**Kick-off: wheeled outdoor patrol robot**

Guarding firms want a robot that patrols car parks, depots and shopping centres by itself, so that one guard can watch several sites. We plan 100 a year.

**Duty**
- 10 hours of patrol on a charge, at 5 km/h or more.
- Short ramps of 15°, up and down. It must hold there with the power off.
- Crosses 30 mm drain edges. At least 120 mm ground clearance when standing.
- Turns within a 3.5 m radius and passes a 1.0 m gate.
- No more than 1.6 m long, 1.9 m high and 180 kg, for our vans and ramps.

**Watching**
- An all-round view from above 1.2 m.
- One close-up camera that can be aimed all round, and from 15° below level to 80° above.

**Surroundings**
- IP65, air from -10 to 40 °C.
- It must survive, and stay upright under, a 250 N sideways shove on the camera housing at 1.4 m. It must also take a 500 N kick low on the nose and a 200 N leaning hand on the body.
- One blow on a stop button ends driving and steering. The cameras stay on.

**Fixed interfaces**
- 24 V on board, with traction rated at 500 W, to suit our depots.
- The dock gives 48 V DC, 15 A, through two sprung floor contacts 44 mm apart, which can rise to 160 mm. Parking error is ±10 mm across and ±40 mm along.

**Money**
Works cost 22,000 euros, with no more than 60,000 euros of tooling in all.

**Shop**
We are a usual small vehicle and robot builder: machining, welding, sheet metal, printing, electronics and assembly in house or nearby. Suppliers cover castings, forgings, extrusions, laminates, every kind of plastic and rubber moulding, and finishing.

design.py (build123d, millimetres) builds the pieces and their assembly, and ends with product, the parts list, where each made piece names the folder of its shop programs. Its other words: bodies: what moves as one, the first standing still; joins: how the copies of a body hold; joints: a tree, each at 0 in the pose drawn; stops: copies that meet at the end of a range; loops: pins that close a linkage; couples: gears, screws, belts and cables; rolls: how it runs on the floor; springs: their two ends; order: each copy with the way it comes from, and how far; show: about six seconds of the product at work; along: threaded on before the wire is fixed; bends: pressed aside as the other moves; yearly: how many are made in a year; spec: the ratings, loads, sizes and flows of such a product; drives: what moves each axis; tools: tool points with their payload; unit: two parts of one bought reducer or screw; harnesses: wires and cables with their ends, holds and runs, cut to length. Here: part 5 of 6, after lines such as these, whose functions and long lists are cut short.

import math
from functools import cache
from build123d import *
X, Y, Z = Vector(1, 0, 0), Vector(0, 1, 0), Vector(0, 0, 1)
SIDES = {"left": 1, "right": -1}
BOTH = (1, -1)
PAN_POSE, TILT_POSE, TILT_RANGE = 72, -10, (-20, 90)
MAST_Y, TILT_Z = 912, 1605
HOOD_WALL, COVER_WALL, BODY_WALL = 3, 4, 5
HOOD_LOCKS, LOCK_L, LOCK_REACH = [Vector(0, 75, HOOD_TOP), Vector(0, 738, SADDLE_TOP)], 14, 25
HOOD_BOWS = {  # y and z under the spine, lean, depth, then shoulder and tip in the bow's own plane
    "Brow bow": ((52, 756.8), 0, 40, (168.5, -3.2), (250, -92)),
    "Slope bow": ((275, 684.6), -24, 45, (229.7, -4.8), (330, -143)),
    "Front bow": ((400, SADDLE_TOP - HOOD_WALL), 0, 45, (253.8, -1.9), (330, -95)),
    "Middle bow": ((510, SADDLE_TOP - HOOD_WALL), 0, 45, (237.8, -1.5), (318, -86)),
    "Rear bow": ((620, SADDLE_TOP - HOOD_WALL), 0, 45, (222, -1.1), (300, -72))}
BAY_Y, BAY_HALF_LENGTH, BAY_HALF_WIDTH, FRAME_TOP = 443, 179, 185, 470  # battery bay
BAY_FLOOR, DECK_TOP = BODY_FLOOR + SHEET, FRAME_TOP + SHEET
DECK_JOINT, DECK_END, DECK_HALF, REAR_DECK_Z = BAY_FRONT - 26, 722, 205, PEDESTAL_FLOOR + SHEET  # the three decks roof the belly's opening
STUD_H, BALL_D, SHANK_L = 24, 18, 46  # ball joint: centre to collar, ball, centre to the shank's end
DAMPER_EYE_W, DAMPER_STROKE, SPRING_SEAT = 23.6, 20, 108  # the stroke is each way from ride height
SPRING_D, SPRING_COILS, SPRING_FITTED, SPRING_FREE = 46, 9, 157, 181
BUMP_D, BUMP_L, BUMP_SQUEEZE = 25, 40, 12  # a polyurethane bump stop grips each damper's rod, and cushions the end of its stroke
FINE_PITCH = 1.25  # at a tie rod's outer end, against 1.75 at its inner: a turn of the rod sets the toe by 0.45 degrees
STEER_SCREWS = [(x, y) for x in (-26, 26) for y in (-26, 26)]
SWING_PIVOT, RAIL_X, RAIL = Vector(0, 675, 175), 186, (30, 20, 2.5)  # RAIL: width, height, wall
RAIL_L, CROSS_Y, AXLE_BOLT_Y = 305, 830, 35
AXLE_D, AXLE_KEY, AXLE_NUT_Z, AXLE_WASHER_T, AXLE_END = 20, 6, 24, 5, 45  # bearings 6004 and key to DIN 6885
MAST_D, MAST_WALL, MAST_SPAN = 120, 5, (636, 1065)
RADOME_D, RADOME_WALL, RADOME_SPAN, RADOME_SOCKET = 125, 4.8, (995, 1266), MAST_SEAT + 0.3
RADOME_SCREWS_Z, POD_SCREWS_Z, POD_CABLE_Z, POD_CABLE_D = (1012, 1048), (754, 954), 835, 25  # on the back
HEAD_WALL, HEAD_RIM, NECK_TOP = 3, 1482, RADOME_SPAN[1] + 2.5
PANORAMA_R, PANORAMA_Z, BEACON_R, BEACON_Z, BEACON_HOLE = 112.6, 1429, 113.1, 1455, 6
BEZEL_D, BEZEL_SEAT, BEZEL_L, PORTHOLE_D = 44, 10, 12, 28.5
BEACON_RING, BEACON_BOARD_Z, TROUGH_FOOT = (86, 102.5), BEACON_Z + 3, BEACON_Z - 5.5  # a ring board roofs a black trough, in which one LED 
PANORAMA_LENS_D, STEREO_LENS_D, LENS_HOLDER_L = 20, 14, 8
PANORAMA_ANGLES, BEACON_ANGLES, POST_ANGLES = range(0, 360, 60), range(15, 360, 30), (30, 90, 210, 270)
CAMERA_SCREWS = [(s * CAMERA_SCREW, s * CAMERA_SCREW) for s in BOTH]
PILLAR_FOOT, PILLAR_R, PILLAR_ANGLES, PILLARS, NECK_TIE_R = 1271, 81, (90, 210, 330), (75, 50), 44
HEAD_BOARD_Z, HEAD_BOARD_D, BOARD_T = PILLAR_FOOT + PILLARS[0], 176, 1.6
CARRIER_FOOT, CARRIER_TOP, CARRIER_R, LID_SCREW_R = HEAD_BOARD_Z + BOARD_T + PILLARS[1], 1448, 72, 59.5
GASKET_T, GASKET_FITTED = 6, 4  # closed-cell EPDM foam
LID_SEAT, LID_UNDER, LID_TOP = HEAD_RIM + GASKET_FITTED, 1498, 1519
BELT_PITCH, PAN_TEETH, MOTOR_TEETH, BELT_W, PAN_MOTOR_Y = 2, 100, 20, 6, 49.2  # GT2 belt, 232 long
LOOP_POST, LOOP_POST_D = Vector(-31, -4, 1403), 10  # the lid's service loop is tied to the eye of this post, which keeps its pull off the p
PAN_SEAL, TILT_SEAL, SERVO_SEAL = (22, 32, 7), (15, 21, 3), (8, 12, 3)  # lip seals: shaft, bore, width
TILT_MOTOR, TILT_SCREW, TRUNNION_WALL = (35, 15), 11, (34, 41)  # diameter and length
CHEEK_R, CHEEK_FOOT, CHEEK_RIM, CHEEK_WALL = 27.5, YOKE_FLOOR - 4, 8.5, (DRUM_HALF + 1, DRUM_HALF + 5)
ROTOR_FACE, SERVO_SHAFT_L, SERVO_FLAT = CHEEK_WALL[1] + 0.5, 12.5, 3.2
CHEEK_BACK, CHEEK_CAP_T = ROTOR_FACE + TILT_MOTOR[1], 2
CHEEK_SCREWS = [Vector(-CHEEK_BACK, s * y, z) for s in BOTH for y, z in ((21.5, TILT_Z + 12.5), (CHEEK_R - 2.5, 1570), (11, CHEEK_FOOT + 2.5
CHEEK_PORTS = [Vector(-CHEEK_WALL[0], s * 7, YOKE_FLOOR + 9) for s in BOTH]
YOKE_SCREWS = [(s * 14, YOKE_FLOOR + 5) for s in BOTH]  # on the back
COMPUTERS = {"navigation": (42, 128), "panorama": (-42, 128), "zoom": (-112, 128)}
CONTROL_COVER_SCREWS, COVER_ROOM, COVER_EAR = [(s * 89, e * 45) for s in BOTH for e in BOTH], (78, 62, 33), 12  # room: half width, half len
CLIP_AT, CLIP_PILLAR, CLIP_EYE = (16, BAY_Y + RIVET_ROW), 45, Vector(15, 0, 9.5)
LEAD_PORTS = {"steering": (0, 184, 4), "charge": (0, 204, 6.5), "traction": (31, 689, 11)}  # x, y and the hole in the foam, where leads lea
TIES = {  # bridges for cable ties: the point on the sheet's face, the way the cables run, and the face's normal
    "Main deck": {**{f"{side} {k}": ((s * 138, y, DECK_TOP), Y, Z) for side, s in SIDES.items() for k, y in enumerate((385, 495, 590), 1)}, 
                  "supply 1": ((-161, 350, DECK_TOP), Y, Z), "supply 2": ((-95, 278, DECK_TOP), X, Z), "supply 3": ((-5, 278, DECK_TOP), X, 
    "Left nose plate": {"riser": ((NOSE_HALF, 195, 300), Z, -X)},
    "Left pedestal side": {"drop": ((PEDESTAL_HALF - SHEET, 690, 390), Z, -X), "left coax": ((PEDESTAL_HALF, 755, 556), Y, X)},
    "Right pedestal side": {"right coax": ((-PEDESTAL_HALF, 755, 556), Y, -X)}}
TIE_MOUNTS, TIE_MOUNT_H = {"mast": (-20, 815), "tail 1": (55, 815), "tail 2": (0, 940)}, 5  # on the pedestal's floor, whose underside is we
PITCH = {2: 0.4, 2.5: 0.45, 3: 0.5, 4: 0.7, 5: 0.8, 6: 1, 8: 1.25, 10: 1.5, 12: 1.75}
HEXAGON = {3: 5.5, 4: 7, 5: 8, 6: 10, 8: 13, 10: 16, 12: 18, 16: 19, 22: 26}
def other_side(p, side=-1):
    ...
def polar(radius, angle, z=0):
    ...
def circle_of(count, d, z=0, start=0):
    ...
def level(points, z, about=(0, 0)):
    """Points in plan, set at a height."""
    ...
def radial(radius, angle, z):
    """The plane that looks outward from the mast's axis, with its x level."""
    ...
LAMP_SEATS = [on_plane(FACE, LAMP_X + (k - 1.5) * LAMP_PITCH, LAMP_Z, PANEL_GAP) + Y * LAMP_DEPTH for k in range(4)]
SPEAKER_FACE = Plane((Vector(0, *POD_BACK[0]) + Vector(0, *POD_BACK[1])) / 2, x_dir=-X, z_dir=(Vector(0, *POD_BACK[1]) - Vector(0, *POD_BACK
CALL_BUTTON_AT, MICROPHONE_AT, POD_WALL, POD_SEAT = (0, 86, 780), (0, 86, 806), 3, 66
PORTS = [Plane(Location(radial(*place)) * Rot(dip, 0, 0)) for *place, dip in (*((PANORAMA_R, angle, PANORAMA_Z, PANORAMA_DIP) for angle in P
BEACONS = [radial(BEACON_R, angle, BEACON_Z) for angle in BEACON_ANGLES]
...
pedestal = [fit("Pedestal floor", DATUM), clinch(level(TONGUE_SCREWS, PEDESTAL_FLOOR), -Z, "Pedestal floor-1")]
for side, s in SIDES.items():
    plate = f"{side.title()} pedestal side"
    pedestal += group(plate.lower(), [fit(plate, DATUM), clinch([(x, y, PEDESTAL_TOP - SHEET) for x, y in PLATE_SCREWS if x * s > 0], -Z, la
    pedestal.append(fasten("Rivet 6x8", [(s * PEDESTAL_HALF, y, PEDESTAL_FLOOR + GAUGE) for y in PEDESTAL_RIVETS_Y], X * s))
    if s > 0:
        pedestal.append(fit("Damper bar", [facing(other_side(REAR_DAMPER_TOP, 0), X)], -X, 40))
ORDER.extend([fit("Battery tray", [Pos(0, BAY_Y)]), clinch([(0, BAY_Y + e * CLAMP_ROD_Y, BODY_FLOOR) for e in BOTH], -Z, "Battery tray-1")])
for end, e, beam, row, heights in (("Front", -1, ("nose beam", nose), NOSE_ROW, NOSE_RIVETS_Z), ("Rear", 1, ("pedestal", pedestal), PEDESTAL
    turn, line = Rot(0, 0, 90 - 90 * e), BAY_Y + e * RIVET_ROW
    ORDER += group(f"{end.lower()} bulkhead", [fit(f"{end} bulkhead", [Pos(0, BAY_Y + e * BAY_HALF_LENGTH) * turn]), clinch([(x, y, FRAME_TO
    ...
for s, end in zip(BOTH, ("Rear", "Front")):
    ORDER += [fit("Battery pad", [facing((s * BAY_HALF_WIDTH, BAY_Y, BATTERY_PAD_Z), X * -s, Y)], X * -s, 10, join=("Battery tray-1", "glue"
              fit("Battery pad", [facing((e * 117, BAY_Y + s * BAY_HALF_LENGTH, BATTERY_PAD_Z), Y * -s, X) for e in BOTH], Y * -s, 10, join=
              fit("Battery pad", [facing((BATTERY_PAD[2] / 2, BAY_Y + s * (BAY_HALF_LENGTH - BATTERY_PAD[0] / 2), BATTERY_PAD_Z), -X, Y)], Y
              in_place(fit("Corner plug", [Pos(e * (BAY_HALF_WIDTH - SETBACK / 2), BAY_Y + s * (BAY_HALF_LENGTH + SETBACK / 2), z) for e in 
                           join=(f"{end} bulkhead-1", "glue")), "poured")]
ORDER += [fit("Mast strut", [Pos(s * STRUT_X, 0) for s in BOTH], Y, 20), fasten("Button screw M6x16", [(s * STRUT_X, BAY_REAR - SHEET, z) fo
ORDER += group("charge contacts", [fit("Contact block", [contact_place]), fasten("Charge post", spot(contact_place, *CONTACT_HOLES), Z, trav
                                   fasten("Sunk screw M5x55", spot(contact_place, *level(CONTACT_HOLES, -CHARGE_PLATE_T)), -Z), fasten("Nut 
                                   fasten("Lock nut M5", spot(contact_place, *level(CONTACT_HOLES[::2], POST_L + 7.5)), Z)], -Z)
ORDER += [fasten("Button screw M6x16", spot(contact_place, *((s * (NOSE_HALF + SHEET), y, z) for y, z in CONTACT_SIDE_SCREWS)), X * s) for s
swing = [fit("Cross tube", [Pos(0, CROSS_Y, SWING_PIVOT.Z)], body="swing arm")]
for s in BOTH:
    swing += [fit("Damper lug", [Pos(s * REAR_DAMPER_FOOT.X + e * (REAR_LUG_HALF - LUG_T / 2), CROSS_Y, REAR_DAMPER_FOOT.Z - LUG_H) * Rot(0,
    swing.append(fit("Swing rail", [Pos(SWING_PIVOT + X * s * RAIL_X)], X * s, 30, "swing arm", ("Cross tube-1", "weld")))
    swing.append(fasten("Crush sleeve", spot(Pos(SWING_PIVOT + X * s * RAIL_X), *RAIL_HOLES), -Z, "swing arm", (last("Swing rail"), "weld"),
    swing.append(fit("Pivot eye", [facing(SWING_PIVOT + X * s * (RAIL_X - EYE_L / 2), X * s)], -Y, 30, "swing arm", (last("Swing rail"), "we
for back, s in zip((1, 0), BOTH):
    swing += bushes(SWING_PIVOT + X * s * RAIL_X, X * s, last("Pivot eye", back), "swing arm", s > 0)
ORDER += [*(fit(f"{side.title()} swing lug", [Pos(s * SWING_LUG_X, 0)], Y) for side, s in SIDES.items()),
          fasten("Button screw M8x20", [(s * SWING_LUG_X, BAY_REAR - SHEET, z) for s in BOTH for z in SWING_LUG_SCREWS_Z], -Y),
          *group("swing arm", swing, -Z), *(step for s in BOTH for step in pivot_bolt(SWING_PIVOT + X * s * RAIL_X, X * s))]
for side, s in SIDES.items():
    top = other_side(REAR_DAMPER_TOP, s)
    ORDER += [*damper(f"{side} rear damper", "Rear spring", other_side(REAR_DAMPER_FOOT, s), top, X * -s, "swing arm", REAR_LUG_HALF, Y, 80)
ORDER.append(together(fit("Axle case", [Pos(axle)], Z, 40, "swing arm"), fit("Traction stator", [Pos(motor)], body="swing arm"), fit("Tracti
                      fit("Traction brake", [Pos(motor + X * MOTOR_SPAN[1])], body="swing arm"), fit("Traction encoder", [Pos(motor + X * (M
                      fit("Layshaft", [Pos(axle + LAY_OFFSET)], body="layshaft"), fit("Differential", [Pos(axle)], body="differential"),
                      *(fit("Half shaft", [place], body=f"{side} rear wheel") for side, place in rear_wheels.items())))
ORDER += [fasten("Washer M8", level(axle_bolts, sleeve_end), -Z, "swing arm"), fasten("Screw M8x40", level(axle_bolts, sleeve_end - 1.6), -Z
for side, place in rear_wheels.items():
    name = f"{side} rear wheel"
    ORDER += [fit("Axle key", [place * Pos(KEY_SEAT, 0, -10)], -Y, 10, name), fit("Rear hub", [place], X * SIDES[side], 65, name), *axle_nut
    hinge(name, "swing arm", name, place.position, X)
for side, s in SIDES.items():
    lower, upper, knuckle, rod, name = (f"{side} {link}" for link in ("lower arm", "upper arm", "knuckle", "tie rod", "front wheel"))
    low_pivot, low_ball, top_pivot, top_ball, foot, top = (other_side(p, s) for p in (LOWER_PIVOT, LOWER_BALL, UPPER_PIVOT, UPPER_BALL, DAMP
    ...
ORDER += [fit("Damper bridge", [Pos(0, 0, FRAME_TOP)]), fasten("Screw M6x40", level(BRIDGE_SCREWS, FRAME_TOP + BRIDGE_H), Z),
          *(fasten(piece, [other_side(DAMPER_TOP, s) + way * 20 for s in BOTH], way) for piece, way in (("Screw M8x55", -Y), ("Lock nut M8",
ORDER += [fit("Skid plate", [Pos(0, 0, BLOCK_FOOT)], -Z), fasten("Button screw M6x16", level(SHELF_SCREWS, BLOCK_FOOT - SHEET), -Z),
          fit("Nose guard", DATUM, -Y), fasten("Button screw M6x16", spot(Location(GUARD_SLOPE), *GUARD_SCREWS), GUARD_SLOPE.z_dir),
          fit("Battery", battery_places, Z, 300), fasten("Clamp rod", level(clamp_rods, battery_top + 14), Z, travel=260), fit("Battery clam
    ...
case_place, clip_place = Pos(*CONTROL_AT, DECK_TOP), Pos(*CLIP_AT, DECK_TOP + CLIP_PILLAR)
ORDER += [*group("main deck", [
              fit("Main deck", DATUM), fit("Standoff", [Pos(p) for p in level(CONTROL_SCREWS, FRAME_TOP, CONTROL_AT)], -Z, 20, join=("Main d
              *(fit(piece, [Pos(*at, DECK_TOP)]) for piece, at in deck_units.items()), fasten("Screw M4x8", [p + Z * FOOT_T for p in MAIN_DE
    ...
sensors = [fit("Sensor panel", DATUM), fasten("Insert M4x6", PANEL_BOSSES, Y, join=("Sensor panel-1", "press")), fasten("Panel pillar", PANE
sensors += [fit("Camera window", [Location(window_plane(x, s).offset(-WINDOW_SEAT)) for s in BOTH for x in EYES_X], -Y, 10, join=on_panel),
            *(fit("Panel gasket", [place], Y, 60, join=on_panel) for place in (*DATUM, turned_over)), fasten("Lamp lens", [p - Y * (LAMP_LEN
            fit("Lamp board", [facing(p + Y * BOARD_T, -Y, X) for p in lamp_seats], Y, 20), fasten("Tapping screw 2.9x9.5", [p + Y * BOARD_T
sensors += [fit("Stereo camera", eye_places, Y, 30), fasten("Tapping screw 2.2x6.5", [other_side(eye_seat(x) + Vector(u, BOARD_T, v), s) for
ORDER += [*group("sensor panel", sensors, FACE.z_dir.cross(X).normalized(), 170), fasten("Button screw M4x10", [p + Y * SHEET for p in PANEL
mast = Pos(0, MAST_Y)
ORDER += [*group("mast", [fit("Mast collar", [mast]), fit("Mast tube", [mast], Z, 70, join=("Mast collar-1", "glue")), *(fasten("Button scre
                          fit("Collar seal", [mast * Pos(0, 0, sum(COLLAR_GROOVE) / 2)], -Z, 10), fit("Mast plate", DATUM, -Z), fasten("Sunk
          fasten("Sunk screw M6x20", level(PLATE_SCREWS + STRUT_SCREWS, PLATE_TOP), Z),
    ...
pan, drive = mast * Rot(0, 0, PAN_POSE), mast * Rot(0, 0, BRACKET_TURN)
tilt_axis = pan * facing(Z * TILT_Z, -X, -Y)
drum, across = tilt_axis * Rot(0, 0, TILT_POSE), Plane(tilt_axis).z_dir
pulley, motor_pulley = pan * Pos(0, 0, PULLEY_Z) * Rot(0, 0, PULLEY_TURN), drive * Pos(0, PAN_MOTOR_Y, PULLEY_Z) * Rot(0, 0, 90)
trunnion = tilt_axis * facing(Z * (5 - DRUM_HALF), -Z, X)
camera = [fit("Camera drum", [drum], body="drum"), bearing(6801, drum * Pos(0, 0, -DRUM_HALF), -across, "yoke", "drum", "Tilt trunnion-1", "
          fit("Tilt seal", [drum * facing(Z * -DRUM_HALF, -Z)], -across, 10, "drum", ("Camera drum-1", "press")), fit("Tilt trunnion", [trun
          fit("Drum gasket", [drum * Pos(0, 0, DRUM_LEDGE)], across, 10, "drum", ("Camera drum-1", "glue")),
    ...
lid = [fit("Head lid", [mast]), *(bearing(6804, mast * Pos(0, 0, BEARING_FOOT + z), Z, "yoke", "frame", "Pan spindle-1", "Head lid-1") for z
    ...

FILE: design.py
       fit("Servo seal", [tilt_axis * Pos(0, 0, CHEEK_WALL[1] - SERVO_SEAL[2])], across, 25, "yoke", ("Yoke frame-1", "press")), *group("camera", camera, Z, 90),
       fasten("Tapping screw 2.2x9.5", spot(trunnion, *circle_of(2, 2 * TILT_SCREW, TRUNNION_L)), -across, "yoke"),
       fit("Wire seal", [trunnion * Pos(0, 0, TRUNNION_L - 7)], -across, 10, "yoke", ("Tilt trunnion-1", "press")), fasten("Tapping screw 2.9x16", spot(pan, TILT_STOP), -across, "yoke"),
       together(fit("Tilt rotor", [drum * Pos(0, 0, ROTOR_FACE)], across, 35, "drum", ("Drum lid-1", "press")), fit("Tilt stator", [tilt_axis * Pos(0, 0, ROTOR_FACE)], body="yoke")),
       fasten("Wire seal", spot(pan, *CHEEK_PORTS), across, "yoke", ("Yoke frame-1", "press"), 25), fit("Cheek gasket", [pan], across, 10, "yoke", ("Yoke frame-1", "glue")),
       fit("Cheek cap", [pan], across, 10, "yoke"), fasten("Tapping screw 2.2x9.5", spot(pan * Pos(-CHEEK_CAP_T, 0), *CHEEK_SCREWS), across, "yoke"),
       *(fasten(piece, spot(tilt_axis, *circle_of(2, 2 * TILT_SCREW, CHEEK_BACK + CHEEK_CAP_T + lift)), across, "yoke") for piece, lift in (("Small sealing washer", 0), ("Button screw M3x6", 0.5))),
       fit("Lid gasket", [mast * Pos(0, 0, LID_SEAT - GASKET_T)], -Z, 60, join=("Head lid-1", "glue"))]

# Head, and the hood last
panorama_places = [mast * Location(radial(CARRIER_R + 3, angle, PANORAMA_Z)) for angle in PANORAMA_ANGLES]
carrier = [fit("Camera carrier", [mast]), fasten("Insert M4x6", [Vector(p.X, p.Y, LID_UNDER) for p in spot(mast, *LID_SCREWS)], Z, join=("Camera carrier-1", "press")),
           fit("Beacon board", [mast * Pos(0, 0, BEACON_BOARD_Z)]), fasten("Tapping screw 2.9x9.5", spot(mast, *beacon_screws(BEACON_BOARD_Z + BOARD_T)), Z)]
for place in panorama_places:
    carrier += [fit("Board camera", [place], Plane(place).z_dir, 15), fasten("Tapping screw 2.2x6.5", spot(place, *level(CAMERA_SCREWS, BOARD_T)), Plane(place).z_dir),
                fit("Lens boot", [place * Pos(0, 0, LENS_HOLDER_L)], Plane(place).z_dir, 20, join=(last("Board camera"), "press"))]
head, in_shell = [fit("Head shell", [mast])], ("Head shell-1", "glue")
for k, port in enumerate(PORTS, 1):
    place, out = mast * Location(port), port.z_dir
    steps = [fit("Lens bezel", [place], join=in_shell)]
    if port is PORTS[-1]:
        steps += [fit("Barrel camera", [place * Pos(0, 0, -BEZEL_SEAT)], out, 40), fit("Panel nut", [place * Pos(0, 0, -BEZEL_L - 4)], -out, 30)]
    else:
        steps.append(fit("Porthole", [place * Pos(0, 0, -BEZEL_SEAT)], out, 15, join=(last("Lens bezel"), "glue")))
    head += group(f"port {k}", steps, out, 45)
head += [*(fit("Beacon lens", [mast * Location(plane)], plane.z_dir, 15, join=in_shell) for plane in BEACONS),
         fasten("Insert M3x6", spot(mast, *pillars(PILLAR_FOOT)), Z, join=("Head shell-1", "press")), fasten("Lower pillar", spot(mast, *pillars(PILLAR_FOOT)), Z),
         fit("Head board", [mast * Pos(0, 0, HEAD_BOARD_Z)], Z, 160), fasten("Upper pillar", spot(mast, *pillars(HEAD_BOARD_Z + BOARD_T)), Z),
         *group("carrier", carrier, Z, 100), fasten("Screw M3x8", spot(mast, *pillars(CARRIER_FOOT + 3)), Z, travel=60), fit("Radome tube", [mast], -Z, 320, join=in_shell)]
ORDER += [*group("head", head, Z, 80),
          fasten("Button screw M4x8", [(0, MAST_Y + RADOME_D / 2, z) for z in RADOME_SCREWS_Z], Y), fasten("Mast grommet", [(0, MAST_Y + MAST_D / 2, POD_CABLE_Z)], Y, join=("Mast tube-1", "snap")),
          *group("intercom", [fit("Intercom pod", [mast]), fit("Loudspeaker", [mast * Location(SPEAKER_FACE.offset(-POD_WALL))], -Y, 70, join=("Intercom pod-1", "glue")),
                              fasten("Microphone", spot(mast, MICROPHONE_AT), Y, join=("Intercom pod-1", "glue")), fasten("Call button", spot(mast, CALL_BUTTON_AT), Y),
                              fasten("Button nut", spot(mast, Vector(CALL_BUTTON_AT) - Y * POD_WALL), -Y), fit("Pod gasket", [mast], -Y, 20, join=("Intercom pod-1", "glue"))], Y),
          *(fasten(piece, [(0, MAST_Y + POD_SEAT + lift, z) for z in POD_SCREWS_Z], Y) for piece, lift in (("Sealing washer", 0), ("Button screw M4x12", 0.8))),
          *group("lid", lid, Z, 70), fasten("Sealing washer", spot(mast, *LID_SCREWS), Z, travel=5),
          *(along_path(fasten("Button screw M4x30", spot(mast, p + Z * 0.8), Z), Z * 33, Vector(p.X, p.Y)) for p in LID_SCREWS),
          fit("Yoke cover", [pan], Z, 150, "yoke"), fasten("Tapping screw 2.9x9.5", spot(pan, *((x, 64.3, z) for x, z in YOKE_SCREWS)), Plane(pan).y_dir, "yoke"),
          fit("Board cover", [case_place], Z, 40), fasten("Screw M4x16", [p + Z * COVER_EAR for p in COVER_THREADS], Z),
          *group("hood", [fit("Hood", DATUM), *(fit(name, [Pos(0, *at) * Rot(lean, 0, 0)], -Z, 300, join=("Hood-1", "glue")) for name, (at, lean, *_) in HOOD_BOWS.items()),
                          fit("Hood seal", DATUM, -Z, 300, join=("Hood-1", "glue")), fasten("Hood lock", HOOD_LOCKS, Z, travel=30),
                          fit("Panel nut", [Pos(p - Z * (HOOD_WALL + 4)) for p in HOOD_LOCKS], -Z, 30)], Z, 300)]
hinge("pan", "frame", "yoke", tilt_axis.position, Z)
hinge("pan rotor", "frame", "pan rotor", motor_pulley.position, Z)
hinge("tilt", "yoke", "drum", tilt_axis.position, across, range=[end - TILT_POSE for end in TILT_RANGE])


# ================================================================ Wiring
# 25.6 V, 60 A: two batteries in series, main breaker (also the off switch), then the contactor and the fuse block. The frame is tied to neither pole.
# Charging: the dock's sprung contacts rise once the wheels stand on its pads: 48 V on the plates, converter, 25 A way; off the dock the plates are dead.
# Each battery counts its own charge and tells it over the bus ("Gauge bus", "Gauge link"); the emptier one sends the robot home.
# Traction motor (24 A; 38 A on a ramp of 15 degrees, limited to 50 A): contactor, controller, "Traction". Brake (0.5 A) and encoder: control board J5, "Traction".
# Control board (7.5 A way) makes 12 V 3 A and 5 V. Key and stop button ("Tail", J2) lie in series with the contactor's coil (J6), the brake and the coil of the
# steering's relay: either of them cuts both drives and lets the brake fall in. The stop's second contact has the controller cut them as well. Rangers: J2. Lamps: J9.
# Resettable fuses on the boards guard the thin wires: AUX_5V 0.5 A; AUX_24V, CAM_12V and PTZ_12V 1.1 A; LOOP 2 A.
# Steering motor (2.5 A, 3.2 A peak) and its angle sensor: J7 and J8, "Steering". Computers and router: 3 A ways, "Supply".
# 12 V and the bus go up the "Mast" to the head board: cameras J1 to J7, beacon board J12, and J11 ("Lid") for the pan motor, the home sensor and,
# through the slip ring, the tilt servo and the zoom camera. Loudspeaker, microphone and call button reach the zoom computer through "Mast".
# The navigation computer exposes the four stereo cameras at the same instant (SYNC in "Front cameras").
HARNESSES = []


def place_of(copy):
    piece, _, number = copy.rpartition("-")
    return PLACES[piece][int(number) - 1]


def way_of(place, way):
    return spot(place, way)[0] - place.position


def socket(copy, by, at, out, row=None, **more):
    """A wire end on a bought unit, given in that unit's frame."""
    place = place_of(copy)
    return {"on": copy, "by": by, "at": spot(place, at)[0], "out": way_of(place, out), **({"row": way_of(place, row)} if row else {}), **more}


def stud(copy, at, out, size=6, second=False):
    return {"on": copy, "by": f"ring M{size}", "at": spot(place_of(copy), at)[0] + Z * 1.5 * second, "out": out, "row": Z}


def header(board, ref):
    return {"board": f"{board} board-1", "ref": ref, "keyed": "by its label and the length of its lead"}

def ties(d, *names):
    """Cable ties on the frame's bridges and mounts, round a bundle of this diameter."""
    seats = [(name, piece + "-1", *seat) for piece, bridges in TIES.items() for name, seat in bridges.items()]
    seats += [(name, f"Tie mount-{k}", (*at, REAR_DECK_Z + TIE_MOUNT_H), Y, Z) for k, (name, at) in enumerate(TIE_MOUNTS.items(), 1)]
    return {name: {"tie": copy, "at": Vector(at) + up * (d / 2 + 0.3), "along": along} for name, copy, at, along, up in seats if name in names}


def seals(*refs):
    """The cable seals' holds on the leads of these headers."""
    return {ref + " seal": {"by": f"{'Rear' if CONTROL_HEADERS[ref][2] > 0 else 'Front'} cable seal-1", "at": spot(case_place, seal_hole(ref))[0], "along": Y} for ref in refs}


def lead_port(name):
    """A lead seal's hold on the lead that leaves the dry room there."""
    x, y, _ = LEAD_PORTS[name]
    return {"port": {"by": f"{'Rear' if y > BAY_Y else 'Front'} lead seal-1", "at": (x, y, DECK_TOP + FOAM_T / 2), "along": Z}}


def later(after, items):
    """Ends or holds that are plugged or closed at another step than their harness."""
    return {name: {**item, "after": after} for name, item in items.items()}


def breakout(at, along):
    return {"at": at, "along": Vector(along).normalized()}


def wires(a, b, size, amps, nets, first=(1, 1)):
    """Wires from pin to pin in turn; nets: "name:colour ..."."""
    return [[net, f"{a}.{first[0] + k}", f"{b}.{first[1] + k}", f"{size} {colour}", amps] for k, (net, colour) in enumerate(pair.split(":") for pair in nets.split())]


def cable(kind, d, a, b, amps, nets, first=(1, 1)):
    return {"kind": kind, "d": d, "from": a, "to": b, "cores": [[net, p.split(".")[1], q.split(".")[1], colour.strip(), amps] for net, p, q, colour, _ in wires(a, b, "", amps, nets, first)]}


def patch(kind, d, a="a", b="b"):
    return {"kind": kind, "d": d, "from": a, "to": b, "amps": 0.1}


def harness(name, after, ends, holds, runs, **conductors):
    HARNESSES.append({"name": name, "after": after, "ends": ends, "holds": holds, "runs": runs, **conductors})


def lead(name, after, a, b, via, holds=None, cover=None, **conductors):
    """A harness of one run."""
    harness(name, after, {"a": a, "b": b}, holds or {}, [covered(cover, "a", *via, "b") if cover else ["a", *via, "b"]], **conductors)


def covered(cover, *via):
    return {"via": list(via), "cover": cover}


def computer(job, port):
    return socket(f"Computer-{list(COMPUTERS).index(job) + 1}", *COMPUTER_SOCKETS[port][:3], X, keyed="by its label")


def router(port, by):
    return socket("Router-1", by, *ROUTER_SOCKETS[port], X, keyed="by its label")


# Battery current
CONTROLLER, HEAVY, MOTOR_WIRE = "Traction controller-1", "16 mm2 silicone", "10 mm2 silicone"
lead("Battery link", "Battery clamp-1", stud("Battery-1", BATTERY_POSTS["minus"], -X, 8), stud("Battery-2", BATTERY_POSTS["plus"], X, 8), [170, (0, 300, 432)], wires=wires("a", "b", HEAVY, 45, "MID:blue"))
for name, a, b, via, amps, net in (
        ("Battery plus", stud("Battery-1", BATTERY_POSTS["plus"], -Y, 8), stud("Main breaker-1", BREAKER_STUDS["in"], -X), [165, (92, 530, 455), (105, 530, 495), (140, 538, 503)], 45, "BAT:red"),
        ("Battery minus", stud("Battery-2", BATTERY_POSTS["minus"], -Y, 8), stud(CONTROLLER, CONTROLLER_STUDS["B-"], -X), [160, (-92, 528, 455), (-85, 510, 500)], 45, "GND:black"),
        ("Contactor feed", stud("Main breaker-1", BREAKER_STUDS["out"], -Y), stud("Contactor-1", CONTACTOR_STUDS["in"], Y), [90], 38, "+24V:red"),
        ("Controller feed", stud("Contactor-1", CONTACTOR_STUDS["out"], -X), stud(CONTROLLER, CONTROLLER_STUDS["B+"], X), [175], 38, "TRACTION:red"),
        ("Fuse block return", stud(CONTROLLER, CONTROLLER_STUDS["B-"], -Y, second=True), stud("Fuse block-1", FUSE_BLOCK_STUDS["minus"], X), [210, (-50, 452, 528), (-140, 446, 522)], 20, "GND:black")):
    lead(name, "@front deck", a, b, via, cover="braid" if name.startswith("Battery") else None, wires=wires("a", "b", HEAVY, amps, net))
lead("Fuse block feed", "@front deck", stud("Main breaker-1", BREAKER_STUDS["out"], Y, second=True), stud("Fuse block-1", FUSE_BLOCK_STUDS["plus"], Y),
     [265, (205, 588, 503), (138, 598, 505), "feed", 260, (-138, 598, 507), (-195, 585, 507)], ties(7.6, "feed"), wires=wires("a", "b", HEAVY, 20, "+24V:red"))
# The plates are wired on the bench. Their lead is tied in the open nose beam, and comes up through the front deck's window before the slit seal is laid round it.
harness("Charge plates", "Nut M5-4",
        {"plus": stud("Nut M5-1", Z * 4.7, -Y, 5), "minus": stud("Nut M5-3", Z * 4.7, -Y, 5), **later("Front lead seal-1", {"converter": socket("Charge converter-1", "XT60", *CONVERTER_SOCKETS["in"], X)})},
        {**later("@charge contacts", ties(7, "riser")), **later("Front lead seal-1", lead_port("charge"))},
        [["plus", 135, (24, 180, 195), "riser"], ["minus", 155, (-18, 180, 195), "riser"],
         covered("braid", "riser", 195, (15, 202, 400), "port", 270, (-12, 212, 512), (-45, 232, 512), (-100, 232, 484), (-160, 212, 484), (-188, 225, 489), "converter")],
        wires=wires("plus", "converter", "2.5 mm2 silicone", 13, "DOCK:red") + wires("minus", "converter", "2.5 mm2 silicone", 13, "DOCK_GND:black", (1, 2)))
lead("Charger output", "@front deck", socket("Charge converter-1", "XT60", *CONVERTER_SOCKETS["out"], Y), socket("Fuse block-1", "ferrule", (-FUSE_BLOCK_SIDE, -20, 20), -X, -Y, pitch=8),
     [165, (-300, 410, 492)], wires=wires("a", "b", "2.5 mm2 silicone", 20, "+24V:red GND:black"))

# Supply of the computers and the control board
takers = [*COMPUTERS, "router"]
harness("Supply", "@front deck",
        {"fuses": socket("Fuse block-1", "ferrule", (FUSE_BLOCK_SIDE - 5, 0, 30), Z, Y, pitch=6), "control": header("Control", "J1"), "router": router("power", "pluggable 5.08 2"),
         **{job: computer(job, "power") for job in COMPUTERS}},
        {"fork": breakout((-160, 440, 560), (0.3, -1, -0.3)), **ties(6.5, "supply 1", "supply 2", "supply 3"), **seals("J1")},
        [["fuses", 105, (-178, 480, 560), "fork", 160, (-125, 432, 545), (-92, 458, 508), (-66, 455, 493), "J1 seal", 16, "control"], covered("braid", "fork", 135, "supply 1", 125, (-145, 287, 479), "supply 2", 95, "supply 3"),
         ["supply 1", 155, (-140, 280, 492), "zoom"], ["supply 2", 105, (-60, 262, 482), "panorama"], ["supply 3", 105, (32, 262, 482), "navigation"], ["supply 3", 180, (90, 270, 481), "router"]],
        wires=wires("fuses", "control", "AWG18", 5, "+24V:red GND:black") + [wire for k, name in enumerate(takers) for wire in wires("fuses", name, "AWG20", 1, f"+24V_{k + 1}:red GND:black", (3 + 2 * k, 1))])
BUS = "BUS_A:white BUS_B:green GND:brown"
lead("Computer bus", "@front deck", header("Control", "J10"), computer("navigation", "serial"), [18.4, "J10 seal", 90], seals("J10"), cables=[cable("3x0.14 screened cable", 4, "a", "b", 0.1, BUS)])
lead("Controller bus", "@front deck", header("Control", "J4"), socket(CONTROLLER, "JST XH 3", (-4, -51, 22), -Y, -X), [18.4, "J4 seal", 50], seals("J4"), cover="twisted", wires=wires("a", "b", "AWG24", 0.1, BUS))
lead("Gauge link", "Battery clamp-1", socket("Battery-1", "M8 3", BATTERY_SOCKETS[1], Z, exit=-X), socket("Battery-2", "M8 3", BATTERY_SOCKETS[0], Z, exit=X, keyed="either socket will do"), [180],
     cables=[cable("3x0.14 screened cable", 4, "a", "b", 0.1, BUS)])
lead("Gauge bus", "Battery clamp-1", socket("Battery-2", "M8 3", BATTERY_SOCKETS[1], Z, exit=X, keyed="either socket will do"), socket(CONTROLLER, "JST XH 3", (-46, 35, 22), -X, Y, after="@main deck", keyed="by its label"),
     [235, (-50, 480, 440), (-45, 530, 445), (-75, 562, 455), (-95, 565, 478)], cables=[cable("3x0.14 screened cable", 4, "a", "b", 0.1, BUS)])
lead("Contactor coil", "@front deck", header("Control", "J6"), socket("Contactor-1", "spade 4.8", (-26, -8, 36), -X, Y, pitch=9), [18.4, "J6 seal", 135, (78, 450, 498)], seals("J6"), cover="twisted",
     wires=wires("a", "b", "AWG22", 0.3, "HOLD:orange COIL:grey"))

# Drives
on_cross_tube = SWING_PIVOT.Z + RAIL[1] / 2
harness("Traction", "@front deck",
        {"plus": stud(CONTROLLER, CONTROLLER_STUDS["M+"], Y), "minus": stud(CONTROLLER, CONTROLLER_STUDS["M-"], Y), "control": header("Control", "J5"),
         "motor": socket("Traction stator-1", "lead", (66, -60, -12), -Z, X, pitch=10), "brake": socket("Traction brake-1", "lead", (14, -42, 0), -Y, X, pitch=3), "encoder": socket("Traction encoder-1", "lead", (7, -20, 0), -Y, Z)},
        {"join": {"by": "Cable clip-1", "at": spot(clip_place, CLIP_EYE)[0], "along": Y}, **seals("J5"), **ties(6, "middle"), **lead_port("traction"), **ties(13.5, "drop"), "fork": breakout((195, 858, 270), (0.6, -0.1, 1)),
         "arm 1": {"tie": "Cross tube-1", "at": (10, CROSS_Y, on_cross_tube + 7.2), "along": X}, "arm 2": {"tie": "Cross tube-1", "at": (70, CROSS_Y, on_cross_tube + 3.5), "along": X}},
        [["plus", 75, "join"], ["minus", 89, "join"], ["control", 18.4, "J5 seal", 115, (40, 463, 484), "middle", 135, "join"],
         covered("braid", "join", 75, "port", 115, "drop", 380, (50, 695, 290), (-30, 730, 215), (-45, 795, 195), "arm 1"), ["arm 1", 170, (58, 865, 225), "motor"],
         covered("braid", "arm 1", 62, "arm 2", 180, (115, 865, 200), (165, 868, 225), "fork"), ["fork", 90, (207, 872, 315), "brake"], ["fork", 120, (226, 870, 314), "encoder"]],
        wires=wires("plus", "motor", MOTOR_WIRE, 38, "M+:red") + wires("minus", "motor", MOTOR_WIRE, 38, "M-:black", (1, 2)) + wires("control", "brake", "AWG22 silicone", 0.5, "HOLD:orange BRAKE:violet"),
        cables=[cable("4x0.14 screened robot cable", 4.2, "control", "encoder", 0.05, "AUX_5V:brown GND:white ENC_A:green ENC_B:yellow", (3, 1))])
harness("Steering", "@charge contacts",
        {**later("Front lead seal-1", {"power": header("Control", "J7"), "signal": header("Control", "J8")}),
         "motor": socket("Steering gearmotor-1", "lead", (0, 150, 34), Y, X, pitch=6), "sensor": socket("Steering gearmotor-1", "lead", (0, 19, 71), Y, X, pitch=2)},
        {"top": breakout((-12, 240, 505), (0.4, -1, 0.3)), "foot": breakout((0, 180, 425), -Z), **later("Front lead seal-1", {**lead_port("steering"), **seals("J7", "J8")})},
        [["power", 16, "J7 seal", 80, "top"], covered("twisted", "signal", 18.4, "J8 seal", 70, "top"), covered("braid", "top", 90, (0, 200, 514), "port", 56, "foot"), ["foot", 105, (0, 165, 368), "motor"], covered("twisted", "foot", 200, (0, 140, 396), "sensor")],
        wires=wires("power", "motor", "AWG18", 2.5, "STEER_A:red STEER_B:black") + wires("signal", "sensor", "AWG24", 0.02, "AUX_5V:red GND:black ANGLE:white"))

# Sensor panel
LAMP_ROWS = [[f"lamp {k + first}" for k in range(len(LAMP_SEATS))] for first in (1, 5)]  # each row is one string in series
on_post = {name: {"tie": "Hood post-1", "at": (x, HOOD_LOCKS[0].Y, z), "along": Z} for name, x, z in (("lamps", -14.3, 600), ("eyes", 15.1, 675))}
lamp_taps = {name + " tap": breakout(other_side(seat, s) + Y * 45, (s, 0.57, 0)) for row, s in zip(LAMP_ROWS, BOTH) for name, seat in zip(row[:-1], LAMP_SEATS)}
harness("Lamps", "@sensor panel", {"control": header("Control", "J9"), **{name: {"board": f"Lamp board-{name[-1]}", "ref": "J1", "keyed": "by its place on the string"} for row in LAMP_ROWS for name in row}},
        {"lamps": on_post["lamps"], **seals("J9"), "fork": breakout((0, -100, 640), (0, -1, 0.4)), **lamp_taps},
        [covered("sleeve", "control", 18.4, "J9 seal", 280, (14, 255, 520), (0, 170, 560), (-8, 105, 565), "lamps", 200, (-10, 40, 632), "fork"),
         *(["fork", 85, f"{a} tap", 37, f"{b} tap", 37, f"{c} tap", 42, d] for a, b, c, d in LAMP_ROWS), *([tap, 39, tap.removesuffix(" tap")] for tap in lamp_taps)],
        wires=[[net, a, b, "AWG24 " + colour, 0.15] for k, row in enumerate(LAMP_ROWS) for net, a, b, colour in (
            ("AUX_24V>ANODE", f"control.{1 + 2 * k}", row[0] + ".1", "red"), *(("CATHODE>ANODE", a + ".2", b + ".1", "white") for a, b in zip(row, row[1:])), ("CATHODE>LAMPS", row[-1] + ".2", f"control.{2 + 2 * k}", "blue"))])
CAMERA_SOCKET = (Z * -4, -Z, X)
harness("Front cameras", "@sensor panel", {"computer": computer("navigation", "cameras"), **{f"eye {k}": socket(f"Stereo camera-{k}", "PicoBlade 4", *CAMERA_SOCKET, keyed="by its label") for k in range(1, 5)}},
        {"eyes": on_post["eyes"], "fork": breakout((0, 5, 655), (0, -1, -0.8))},
        [covered("braid", "computer", 90, "eyes", 110, (10, 48, 698), "fork"), *(covered("twisted", "fork", 175, (s * 25, -55, 628), f"eye {2 - s}") for s in BOTH),
         *(covered("twisted", "fork", 210, (s * 60, -18, 638), (s * 122, -26, 632), f"eye {3 - s}") for s in BOTH)],
        wires=[wire for k in range(1, 5) for wire in wires("computer", f"eye {k}", "AWG26", 0.06, f"CAM_12V:red GND:black FRONT_{k}:yellow SYNC:blue", (4 * k - 3, 1))])
for job, via in (("navigation", [155, (77, 118, 655)]), ("panorama", [275, (-15, 140, 675), (85, 118, 675)]), ("zoom", [370, (-80, 152, 690), (80, 150, 690)])):
    lead(f"{job.title()} network", "@sensor panel", computer(job, "network"), router(job, "RJ45"), via, cables=[patch("Cat6", 4.5)])
lead("Receiver network", "@sensor panel", router("satellites", "RJ45"), socket("Satellite receiver-1", "RJ45", (0, -30, 14), -Y, X), [285, (140, 180, 640), (195, 215, 580), (213, 240, 505)], cables=[patch("Cat6", 4.5)])

# Tail and aerials, along the left side
harness("Tail", "@sensor panel",
        {"control": header("Control", "J2"), "computer": computer("navigation", "video"),
         "key": socket("Key switch-1", "ferrule", Z * -34, -Z, X, pitch=8), "stop": socket("Stop button-1", "ferrule", Z * -34, -Z, X, pitch=4.5),
         **{name: end for k, side in enumerate(SIDES, 1) for name, end in (
             (f"{side} camera", socket(f"Barrel camera-{k}", "lead", Z * -28, -Z, X)), (f"{side} ranger", socket(f"Ranger-{k}", "JST XH 3", Z * -22, -Z, X, keyed="by its label")),
             (f"{side} radio", router(f"{side} aerial", "SMA")), (f"{side} aerial", socket(f"Aerial-{k}", "SMA", Z * -14, -Z, after="@intercom")))}},
        {**ties(10, "left 1", "left 2", "left 3"), **ties(9, "tail 1", "tail 2"), **ties(4, "left coax", "right coax"), **seals("J2"), "fork": breakout((0, 1005, 560), (0, 0.3, 1))},
        [["computer", 240, (70, 285, 550), "left 1"], ["left radio", 200, "left 1"], ["right radio", 210, "left 1"], ["control", 18.4, "J2 seal", 140, (58, 453, 484), (120, 462, 481), "left 2"],
         covered("braid", "left 1", 115, "left 2", 100, "left 3", 275, (112, 640, 512), (66, 700, 528), "tail 1", 145, "tail 2"),
         covered("sleeve", "left 3", 200, (120, 660, 525), "left coax"), covered("sleeve", "left 3", 415, (90, 650, 555), (-75, 660, 565), (-108, 700, 556), "right coax"),
         *([f"{side} coax", 140, (s * 130, 815, 552), f"{side} aerial"] for side, s in SIDES.items()),
         covered("braid", "tail 2", 88, (0, 990, 525), "fork"), ["fork", 80, (0, 1020, 598), "key"], ["fork", 200, (-30, 1020, 560), (-70, 1022, 535), (-110, 1015, 550), "stop"],
         *(run for side, s in SIDES.items() for run in (["tail 2", 190, (s * 35, 980, 550), (s * 48, 1015, 598), f"{side} camera"], ["fork", 105, (s * 25, 1012, 580), (s * 58, 1018, 570), f"{side} ranger"]))],
        wires=[["LOOP", "control.1", "key.1", "AWG22 red", 0.9], ["KEYED", "key.2", "stop.1", "AWG22 yellow", 0.9], ["HOLD", "stop.2", "control.2", "AWG22 orange", 0.9],
               *wires("control", "stop", "AWG24", 0.01, "STOP:violet GND:black", (9, 3)),
               *wires("control", "left ranger", "AWG24", 0.03, "AUX_5V:red GND:black ECHO_L:white", (3, 1)), *wires("control", "right ranger", "AWG24", 0.03, "AUX_5V:red GND:black ECHO_R:grey", (6, 1))],
        cables=[item for k, side in enumerate(SIDES) for item in (cable("3x0.14 screened cable", 4, "computer", f"{side} camera", 0.06, f"CAM_12V:brown GND:white REAR_{k + 1}:green", (1 + 3 * k, 1)),
                                                                    patch("coax RG174", 2.8, f"{side} radio", f"{side} aerial"))])

# Mast, along the right side
HEAD_CABLES = {  # by header: kind, diameter, amps, nets, and the first pin in the plug
    "J8": ("4x0.34 screened cable", 5.4, 1.7, "+12V:brown GND:white BUS_A:green BUS_B:yellow", 1),
    "J9": ("14x0.14 screened twisted-pair cable", 6.6, 0.02, " ".join(f"VIDEO_{k}:{colour} GND:black" for k, colour in enumerate("brown red orange yellow green blue violet".split(), 1)), 5),
    "J10": ("2x0.14 screened cable", 3.6, 0.02, "ZOOM:white GND:brown", 19)}
HEAD_PLUG = {"by": "Micro-Fit 2x10", "at": (0, MAST_Y, 975), "row": X}
neck_ties = {ref + " tie": {"tie": "Head shell-1", "at": spot(mast, polar(NECK_TIE_R - d / 2 - 0.8, HEAD_HEADERS[ref][2], NECK_TOP + 4))[0], "along": Z} for ref, (_, d, *_) in HEAD_CABLES.items()}
INTERCOM_NETS = {"speaker": "SPK+:red SPK-:blue", "microphone": "MIC:white MIC_GND:brown", "button": "CALL:green CALL_GND:yellow"}
pod_plug = Vector(0, MAST_Y + 22, POD_CABLE_Z)
harness("Mast", "@head",
        {"control": header("Control", "J3"), "panorama computer": computer("panorama", "video"), "zoom computer": computer("zoom", "video"), "audio": computer("zoom", "audio"),
         "head": {**HEAD_PLUG, "out": -Z, "mates": "Neck.mast"}, "pod": {"by": "JST SM 6", "at": pod_plug, "out": -Y, "row": X, "mates": "Intercom.mast"}},
        {**ties(13, "right 1", "right 2", "right 3", "mast"), "foot": breakout((0, MAST_Y, 680), Z), **seals("J3")},
        [["panorama computer", 240, (-85, 305, 535), "right 1"], ["zoom computer", 212, "right 1"], ["audio", 182, "right 1"], ["control", 18.4, "J3 seal", 142, (-58, 463, 483), (-114, 466, 481), "right 2"],
         covered("braid", "right 1", 115, "right 2", 98, "right 3", 285, (-110, 642, 515), (-50, 710, 532), "mast", 230, (-5, 890, 550), "foot",
                 410, *spot(mast, *(polar(42, 30 + 70 * k, 735 + 42 * k) for k in range(5))), "head"),
         ["foot", 205, (5, MAST_Y - 35, 790), "pod"]],
        cables=[*(cable(kind, d, end, "head", amps, nets, (first, pin)) for (end, first), (kind, d, amps, nets, pin) in zip((("control", 1), ("panorama computer", 7), ("zoom computer", 7)), HEAD_CABLES.values())),
                cable("6x0.14 screened cable", 4.8, "audio", "pod", 0.6, " ".join(INTERCOM_NETS.values()))])
# The head's own tail is plugged and tied through the open neck, before the radome goes on. The mast's lead reaches above the tube to meet it, and coils back inside.
harness("Neck", "Head board-1", {"mast": {**HEAD_PLUG, "out": Z, "mates": "Mast.head"}, **{ref: header("Head", ref) for ref in HEAD_CABLES}}, {"neck": breakout((0, MAST_Y, 1130), Z), **neck_ties},
        [covered("braid", "mast", 155, "neck"), *(["neck", 152, neck_ties[ref + " tie"]["at"] - Z * 32, ref + " tie", length, ref] for ref, length in zip(HEAD_CABLES, (64, 65, 67)))],
        cables=[cable(kind, d, "mast", ref, amps, nets, (pin, 1)) for ref, (kind, d, amps, nets, pin) in HEAD_CABLES.items()])
harness("Intercom", "Button nut-1",
        {"mast": {"by": "JST SM 6", "at": pod_plug, "out": Y, "row": X, "mates": "Mast.pod"}, "speaker": socket("Loudspeaker-1", "solder", Z * -14, -Z, X, pitch=5),
         "microphone": socket("Microphone-1", "solder", Z * -6, -Z, X, pitch=3), "button": socket("Call button-1", "solder", Z * -12, -Z, X, pitch=4)},
        {"grommet": {"by": "Mast grommet-1", "at": (0, MAST_Y + (MAST_D - WIRE_SEAL_L) / 2, POD_CABLE_Z), "along": Y, "after": "@intercom"}},
        [["mast", 25, "grommet", 80, (0, MAST_Y + 73, 855), (0, MAST_Y + 68, 882), "speaker"], ["grommet", 55, (0, MAST_Y + 73, 827), (0, MAST_Y + 68, 812), "microphone"],
         ["grommet", 80, (8, MAST_Y + 73, 825), (8, MAST_Y + 64, 790), "button"]],
        wires=[wire for k, (end, nets) in enumerate(INTERCOM_NETS.items()) for wire in wires("mast", end, "AWG26", 0.6, nets, (1 + 2 * k, 1))])

# Head
for k, angle in enumerate(PANORAMA_ANGLES, 1):
    lead(f"Panorama camera {k}", "@carrier", header("Head", f"J{k}"), socket(f"Board camera-{k}", "PicoBlade 3", *CAMERA_SOCKET), [90, *spot(mast, polar(50, angle, 1415))], cover="twisted",
         wires=wires("a", "b", "AWG28", 0.06, f"CAM_12V:red GND:black VIDEO_{k}:yellow"))
lead("Locator camera", "Head board-1", header("Head", "J7"), socket("Barrel camera-3", "lead", Z * -28, -Z, X, pitch=1.5), [135, *spot(mast, (0, -25, 1295), (0, -8, 1305), (0, -28, 1320))], cover="twisted",
     wires=wires("a", "b", "AWG28", 0.06, "CAM_12V:red GND:black VIDEO_7:yellow"))
lead("Beacon", "@carrier", header("Head", "J12"), header("Beacon", "J1"), [160, *spot(mast, polar(76, 203, 1380), polar(82, 199, 1410), polar(82, 199, 1462), polar(88, 204, 1480))], cover="twisted",
     wires=wires("a", "b", "AWG26", 0.3, " ".join(f"{net}:{colour}" for net, colour in zip(BEACON_NETS.split(), "red black green yellow blue".split()))))
# The lid's three units are plugged on the bench. Its one lead reaches the head board while the lid lies upside down across the rim, and coils up under it as it is closed.
SLIP_NETS = "PTZ_12V:red GND:black BUS_A:green BUS_B:yellow"
CAMERA_NETS = SLIP_NETS + " ZOOM:white GND:grey"
harness("Lid", "@slip ring",
        {"board": {**header("Head", "J11"), "after": "@lid"}, "motor": socket("Pan motor-1", "JST PH 4", (0, PAN_MOTOR_Y - 12, -28), -Z, X),
         "sensor": socket("Home sensor-1", "JST SH 3", (0, 0, 0), -Z, X), "ring": socket("Slip ring-1", "JST GH 6", Z * -18, -Z, X)},
        {"post": {"tie": "Pan bracket-1", "at": spot(drive, LOOP_POST + X * (LOOP_POST_D / 2 + 3))[0], "along": Plane(drive).y_dir}},
        [covered("twisted", "motor", 65, "post"), covered("twisted", "sensor", 115, *spot(drive, (8, -15, 1420), (2, 16, 1406), (-16, 18, 1403)), "post"), covered("twisted", "ring", 55, *spot(drive, (-8, 10, 1410)), "post"),
         covered("braid", "post", 380, *spot(mast, *(polar(31, 300 + 60 * k, 1400 - 2.5 * k) for k in range(10))), "board")],
        wires=[*wires("board", "motor", "AWG26 silicone", 0.4, "PAN_A1:black PAN_A2:green PAN_B1:red PAN_B2:blue"), *wires("board", "sensor", "AWG28 silicone", 0.01, "+5V:red GND:black HOME:white", (6, 1)),
               *wires("board", "ring", "AWG28 silicone", 0.7, CAMERA_NETS, (9, 1))])

# Pan-tilt unit: the camera's tail is plugged before the drum is shut, leaves it through the trunnion, and meets the slip ring's leads in the servo's box
CHEEK_PLUG = {"by": "PicoBlade 6", "at": spot(pan, (-44, -7, 1556))[0], "row": Plane(pan).y_dir, "body": "yoke", "fitted_in_place": True}

spindle_seal, trunnion_seal, yoke_seal, tail_seal = ({"by": f"Wire seal-{k}", "at": spot(place, Z * WIRE_SEAL_L / 2)[0], "along": Plane(place).z_dir} for k, place in enumerate(PLACES["Wire seal"], 1))
lead("Camera tail", "Infrared lamp-1", socket("Zoom camera-1", "JST SH 6", Z * -ZOOM_BLOCK[3], -Z, X), {**CHEEK_PLUG, "out": -Z, "mates": "Yoke.camera", "after": "Wire seal-4"},
     [23, "trunnion", 45, *spot(pan, (51, 0, 1601), (48, 2, 1588)), "cheek", 115, *spot(pan, (42, 1, 1545), (30, -2, 1537), (0, -8, 1537)), "box", 23],
     {**later("Wire seal-2", {"trunnion": trunnion_seal, "cheek": {"tie": "Yoke frame-1", "at": spot(pan, (TRUNNION_WALL[1] + 1.5, 3, 1574))[0], "along": Z}}), **later("Wire seal-4", {"box": tail_seal})},
     wires=wires("a", "b", "AWG30 silicone", 0.45, CAMERA_NETS))
harness("Yoke", "Wire seal-4",
        {"ring": socket("Slip ring rotor-1", "lead", Z * 30, Z, X, pitch=0.9), "servo": socket("Tilt stator-1", "JST SH 4", (0, -TILT_MOTOR[0] / 2, 11.5), -Y, X, fitted_in_place=True),
         "camera": {**CHEEK_PLUG, "out": Z, "mates": "Camera tail.b"}}, {"spindle": spindle_seal, "box": yoke_seal},
        [["ring", 55, "spindle", 50, *spot(pan, (-10, 2, 1535)), "box", 75, *spot(pan, (-42, 11, 1550), (-41, 8, 1570), (-42, -2, 1575)), "camera"], ["box", 60, *spot(pan, (-46, 5, 1552)), "servo"]],
        wires=wires("ring", "camera", "AWG30 silicone", 0.45, CAMERA_NETS) + wires("ring", "servo", "AWG30 silicone", 0.25, SLIP_NETS))
lead("Infrared lamp", "Infrared lamp-1", socket("Infrared lamp-1", "lead", (0, 0, 0), -Z, Y, pitch=1.2), socket("Zoom camera-1", "JST SH 2", (-20, ZOOM_BLOCK[2], -12), Y, Z),
     [95, *spot(drum, (20, 31, 2), (0, 36, 14), (-16, 34, -6))], wires=wires("a", "b", "AWG30 silicone", 0.1, "IR:red IR_GND:black"))


# ================================================================ Parts list
def thread(male, d, start, end, pitch=None):
    return {"male": male, "d": d, "pitch": pitch or PITCH[d], "from": start, "to": end}


def sockets(points, way, d, depth):
    return [thread(False, d, Vector(p), Vector(p) + way * depth) for p in points]


def unit(name, finish, grams, material=None, **more):
    return {"bought": name, "finish": finish, "grams": grams, **({"material": material} if material else {}), **more}


def pillar(d, length):
    return unit(f"hexagon pillar M{d} x {length}, male and female", "zinc steel", round(0.0068 * HEXAGON[d] ** 2 * length), threads=[thread(True, d, Z * 0, Z * -6), *sockets([Z * length], -Z, d, 8)])


def copies(piece, shape):
    return [place * shape for place in PLACES[piece]]


TRANSAXLE = "transaxle: motor 24 V 500 W with brake 6 N m and encoder, gearbox 40:1 with differential, IP65"
STEERING = "servo motor 24 V 60 W with worm gearbox 500:1 and absolute angle sensor, IP65"
DAMPER = f"coil-over air/oil damper 294 mm, stroke {2 * DAMPER_STROKE}, bump stop {BUMP_D} x {BUMP_L} of 90 Shore A, spring to order with {SPRING_FREE - SPRING_FITTED} mm preload on a threaded collar"
BALL_JOINT = "angle ball joint, 5 kN pull-out, shank M12 of grade 8.8, stud M10"  # its rubber boot is not drawn
FINE_BALL_JOINT = f"angle ball joint, 5 kN pull-out, shank M12 x {FINE_PITCH}, stud M10"
PAN_MOTOR = "stepper motor NEMA 14, 0.9 degrees, 12 V 0.4 A, 0.11 N m"
TILT_SERVO = "gimbal servo motor 35 x 15 with 8 mm D shaft, encoder and RS-485 driver, 12 V 3 W"
SLIP_RING = "capsule slip ring 12.5 mm, six ways, 2 A"
MADE = {  # the panes are clear and only look black; "foam" is closed-cell EPDM
    ("ASA", "white plastic"): ["Hood", "Rear cover", "Head shell", "Lens bezel", *HOOD_BOWS],
    ("HDPE", "#7f848d plastic"): ["Body"],
    ("ASA", "#63666e plastic"): ["Sensor panel"],
    ("PA12", "#7f848d paint"): ["Intercom pod"],
    ("PA12", "black plastic"): ["Chevron", "Camera carrier", "Pan bracket", "Motor bracket", "Board cover", "Bridge cap"],
    ("PA12", "white paint"): ["Yoke cover", "Yoke frame"],
    ("PA12", "#23262d paint"): ["Camera drum", "Drum lid"],
    ("acrylic", "#14161a plastic"): ["Camera window", "Porthole", "Zoom window"],
    ("PVC", "white plastic"): ["Radome tube"],
    ("aluminium 6061-T6", "white paint"): ["Mast tube", "Head lid"],
    ("aluminium 6061-T6", "#7f848d paint"): ["Mast collar"],
    ("aluminium 5052-H32", "dark grey anodised aluminium"): ["Battery tray", "Front bulkhead", "Rear bulkhead", "Sill plate", "Left nose plate", "Right nose plate",
        "Left pedestal side", "Right pedestal side", "Pedestal floor", "Mast strut", "Steering shelf", "Skid plate"],
    ("aluminium 5052-H32", "aluminium"): ["Mast plate", "Front stay", "Front deck", "Main deck", "Rear deck", "Battery clamp", "Cheek cap"],
    ("aluminium 6061-T6", "dark grey anodised aluminium"): ["Pivot block", "Guard block", "Damper bridge", "Left swing lug", "Right swing lug"],
    ("aluminium 6061-T6", "aluminium"): ["Left knuckle", "Right knuckle", "Front hub", "Pan spindle", "Tilt trunnion", "Hood post"],
    ("mild steel S235", "#26272b paint"): ["Nose guard"],
    ("mild steel S235", "zinc steel"): ["Wishbone leg", "Lower arm head", "Upper arm head", "Pivot eye", "Damper lug", "Swing rail", "Crush sleeve", "Cross tube"],
    ("steel C45", "zinc steel"): ["Stub axle", "Rear hub", "Damper bar", "Tie rod", "Steering crank"],
    ("stainless steel 303", "stainless steel"): ["Pivot sleeve", "Inner spacer", "Outer spacer", "Pan spacer", "Axle washer"],
    ("acetal (POM)", "black plastic"): ["Pivot bush", "Plain bush", "Contact block"],
    ("brass C360", "brass"): ["Charge post"],
    ("copper", "nickel"): ["Charge plate"],
    ("foam", "black rubber"): ["Battery pad", "Lid gasket", "Cover gasket", "Front cable seal", "Rear cable seal",
        "Panel gasket", "Nose seal", "Side seal", "Wing seal", "Tail seal", "Step seal", "Front lead seal", "Rear lead seal", "End seal", "Drum gasket", "Cheek gasket", "Pod gasket", "Lens boot"],
    ("FR4", "green plastic"): ["Control board", "Head board", "Lamp board", "Beacon board"],
}
BOUGHT = {
    "Tyre": unit("pneumatic tyre 145/75 R8, block tread", "black rubber", 3900, "rubber NR"),
    "Rim": unit("cast aluminium rim 8 inch, five spokes, with valve", "aluminium", 1700, "aluminium A356"),
    "Hub cap": unit("snap-in hub cap 48", "grey plastic", 6, "PP"),
    "Ball socket": unit(BALL_JOINT, "zinc steel", 75, threads=[thread(True, 12, X * 16, X * SHANK_L)]),
    "Ball stud": unit(BALL_JOINT, "zinc steel", 45, threads=[thread(True, 10, Z * STUD_H, Z * (STUD_H + 16))]),
    "Fine ball socket": unit(FINE_BALL_JOINT, "zinc steel", 75, threads=[thread(True, 12, X * 16, X * SHANK_L, FINE_PITCH)]),
    "Fine ball stud": unit(FINE_BALL_JOINT, "zinc steel", 45, threads=[thread(True, 10, Z * STUD_H, Z * (STUD_H + 16))]),
    "Damper body": unit(DAMPER, "black paint", 430),
    "Damper rod": unit(DAMPER, "chrome", 220),
    "Bump stop": unit(DAMPER, "black rubber", 20, "rubber PU"),
    "Front spring": unit(DAMPER, "#3a2a9c paint", 280, "spring steel"),
    "Rear spring": unit(DAMPER, "#3a2a9c paint", 220, "spring steel"),
    "Axle case": unit(TRANSAXLE, "#26272b paint", 5200, "aluminium A380", threads=sockets(*AXLE_THREADS)),
    "Differential": unit(TRANSAXLE, "steel", 1900),
    "Layshaft": unit(TRANSAXLE, "steel", 700),
    "Half shaft": unit(TRANSAXLE, "steel", 1350, threads=[thread(True, 12, Z * (AXLE_NUT_Z - 1.5), Z * AXLE_END)]),
    "Traction stator": unit(TRANSAXLE, "black paint", 3400),
    "Traction rotor": unit(TRANSAXLE, "copper", 2200),
    "Traction brake": unit(TRANSAXLE, "black paint", 900),
    "Traction encoder": unit(TRANSAXLE, "black plastic", 40),
    "Steering gearmotor": unit(STEERING, "#26272b paint", 1900, threads=sockets(level(STEER_SCREWS, 0), Z, 6, 14)),
    "Steering shaft": unit(STEERING, "steel", 400, threads=sockets([Z * 0.5], Z, 8, 20.5)),
    "Pan motor": unit(PAN_MOTOR, "black paint", 110, threads=sockets(pan_motor_screws(0), -Z, 3, 4.5)),
    "Pan rotor": unit(PAN_MOTOR, "steel", 30),
    "Pan pulley": unit(f"timing pulley GT2, {PAN_TEETH} teeth, bore 20", "aluminium", 95, threads=sockets([PULLEY_SET_SCREW], -X, 4, 9)),
    "Motor pulley": unit(f"timing pulley GT2, {MOTOR_TEETH} teeth, bore 5", "aluminium", 5, threads=sockets([MOTOR_SET_SCREW], -X, 3, 4)),
    "Pan belt": unit("timing belt GT2, 232 x 6", "black rubber", 2, "rubber CR"),
    "Pan seal": unit("radial lip seal 22 x 32 x 7", "black rubber", 6, "rubber NBR"),
    "Tilt seal": unit("springless lip seal 15 x 21 x 3", "black rubber", 1, "rubber NBR"),
    "Servo seal": unit("springless lip seal 8 x 12 x 3", "black rubber", 0.5, "rubber NBR"),
    "Wire seal": unit("split cable seal for an 8 mm bore, six to ten wires", "black rubber", 0.4, "silicone"),
    "Ring coupling": unit("silicone tube 7.5 x 11.5, 8 long", "white rubber", 0.5, "silicone"),
    "Collar seal": unit("O-ring 155 x 3", "black rubber", 4, "rubber EPDM"),
    "Tilt stator": unit(TILT_SERVO, "black paint", 32, threads=sockets(circle_of(2, 2 * TILT_SCREW, TILT_MOTOR[1]), -Z, 3, 4)),
    "Tilt rotor": unit(TILT_SERVO, "black paint", 24),
    "Slip ring": unit(SLIP_RING, "black plastic", 7),
    "Slip ring rotor": unit(SLIP_RING, "black plastic", 3),
    "Home sensor": unit("Hall sensor 6 x 20, 5 V", "black plastic", 3),
    "Zoom camera": unit("zoom block camera 20x 1080p, 12 V 4 W", "black plastic", 190, threads=sockets(level(ZOOM_SCREWS, ZOOM_BLOCK[3]), -Z, 3, 5)),
    "Infrared lamp": unit("infrared LED module, four lamps, 12 V 1 W", "#14161a plastic", 6),
    "Board camera": unit("board camera 32 x 32, analogue HD 720p, M12 lens, 12 V 0.7 W", "black plastic", 14),
    "Stereo camera": unit("board camera 32 x 32, analogue HD 720p, global shutter, external frame sync, M12 lens, 12 V 0.7 W", "black plastic", 14),
    "Barrel camera": unit("sealed barrel camera M22, analogue HD, 12 V 0.7 W", "black plastic", 30, threads=[thread(True, 22, Z * 0, Z * -28, 1)]),
    "Ranger": unit("sealed ultrasonic sensor M22 with wedge bezel, 5 V", "black plastic", 18, threads=[thread(True, 22, Z * 0, Z * -22, 1)]),
    "Key switch": unit("key switch 22 mm, IP65, 24 V 3 A", "chrome", 45, threads=[thread(True, 22, Z * 0, Z * -16, 1)]),
    "Stop button": unit("emergency stop switch 22 mm, 40 mm mushroom, two positive-opening NC contacts, IP65, 24 V 3 A", "red plastic", 60, threads=[thread(True, 22, Z * 0, Z * -16, 1)]),
    "Panel nut": unit("panel nut M22 x 1", "black plastic", 1, "PA6", threads=[thread(False, 22, Z * 0, Z * 4, 1)]),
    "Call button": unit("push button 16 mm, IP65", "stainless steel", 14, threads=[thread(True, 16, Z * 0, Z * -12, 1)]),
    "Button nut": unit("panel nut M16 x 1", "stainless steel", 3, threads=[thread(False, 16, Z * 0, Z * 3, 1)]),
    "Microphone": unit("sealed electret microphone 10 mm", "black plastic", 2),
    "Loudspeaker": unit("waterproof loudspeaker 45 mm, 8 ohm 3 W", "black plastic", 45),
    "Aerial": unit("stub aerial 4G and Wi-Fi, M12 stud, grooved foot, IP67", "black plastic", 40, threads=[thread(True, 12, Z * 0, Z * -14)]),
    "Aerial seal": unit("O-ring 18 x 2", "black rubber", 0.2, "rubber EPDM"),
    "Lamp lens": unit("LED lens 18 mm, 60 degree beam", "clear", 3, "acrylic"),
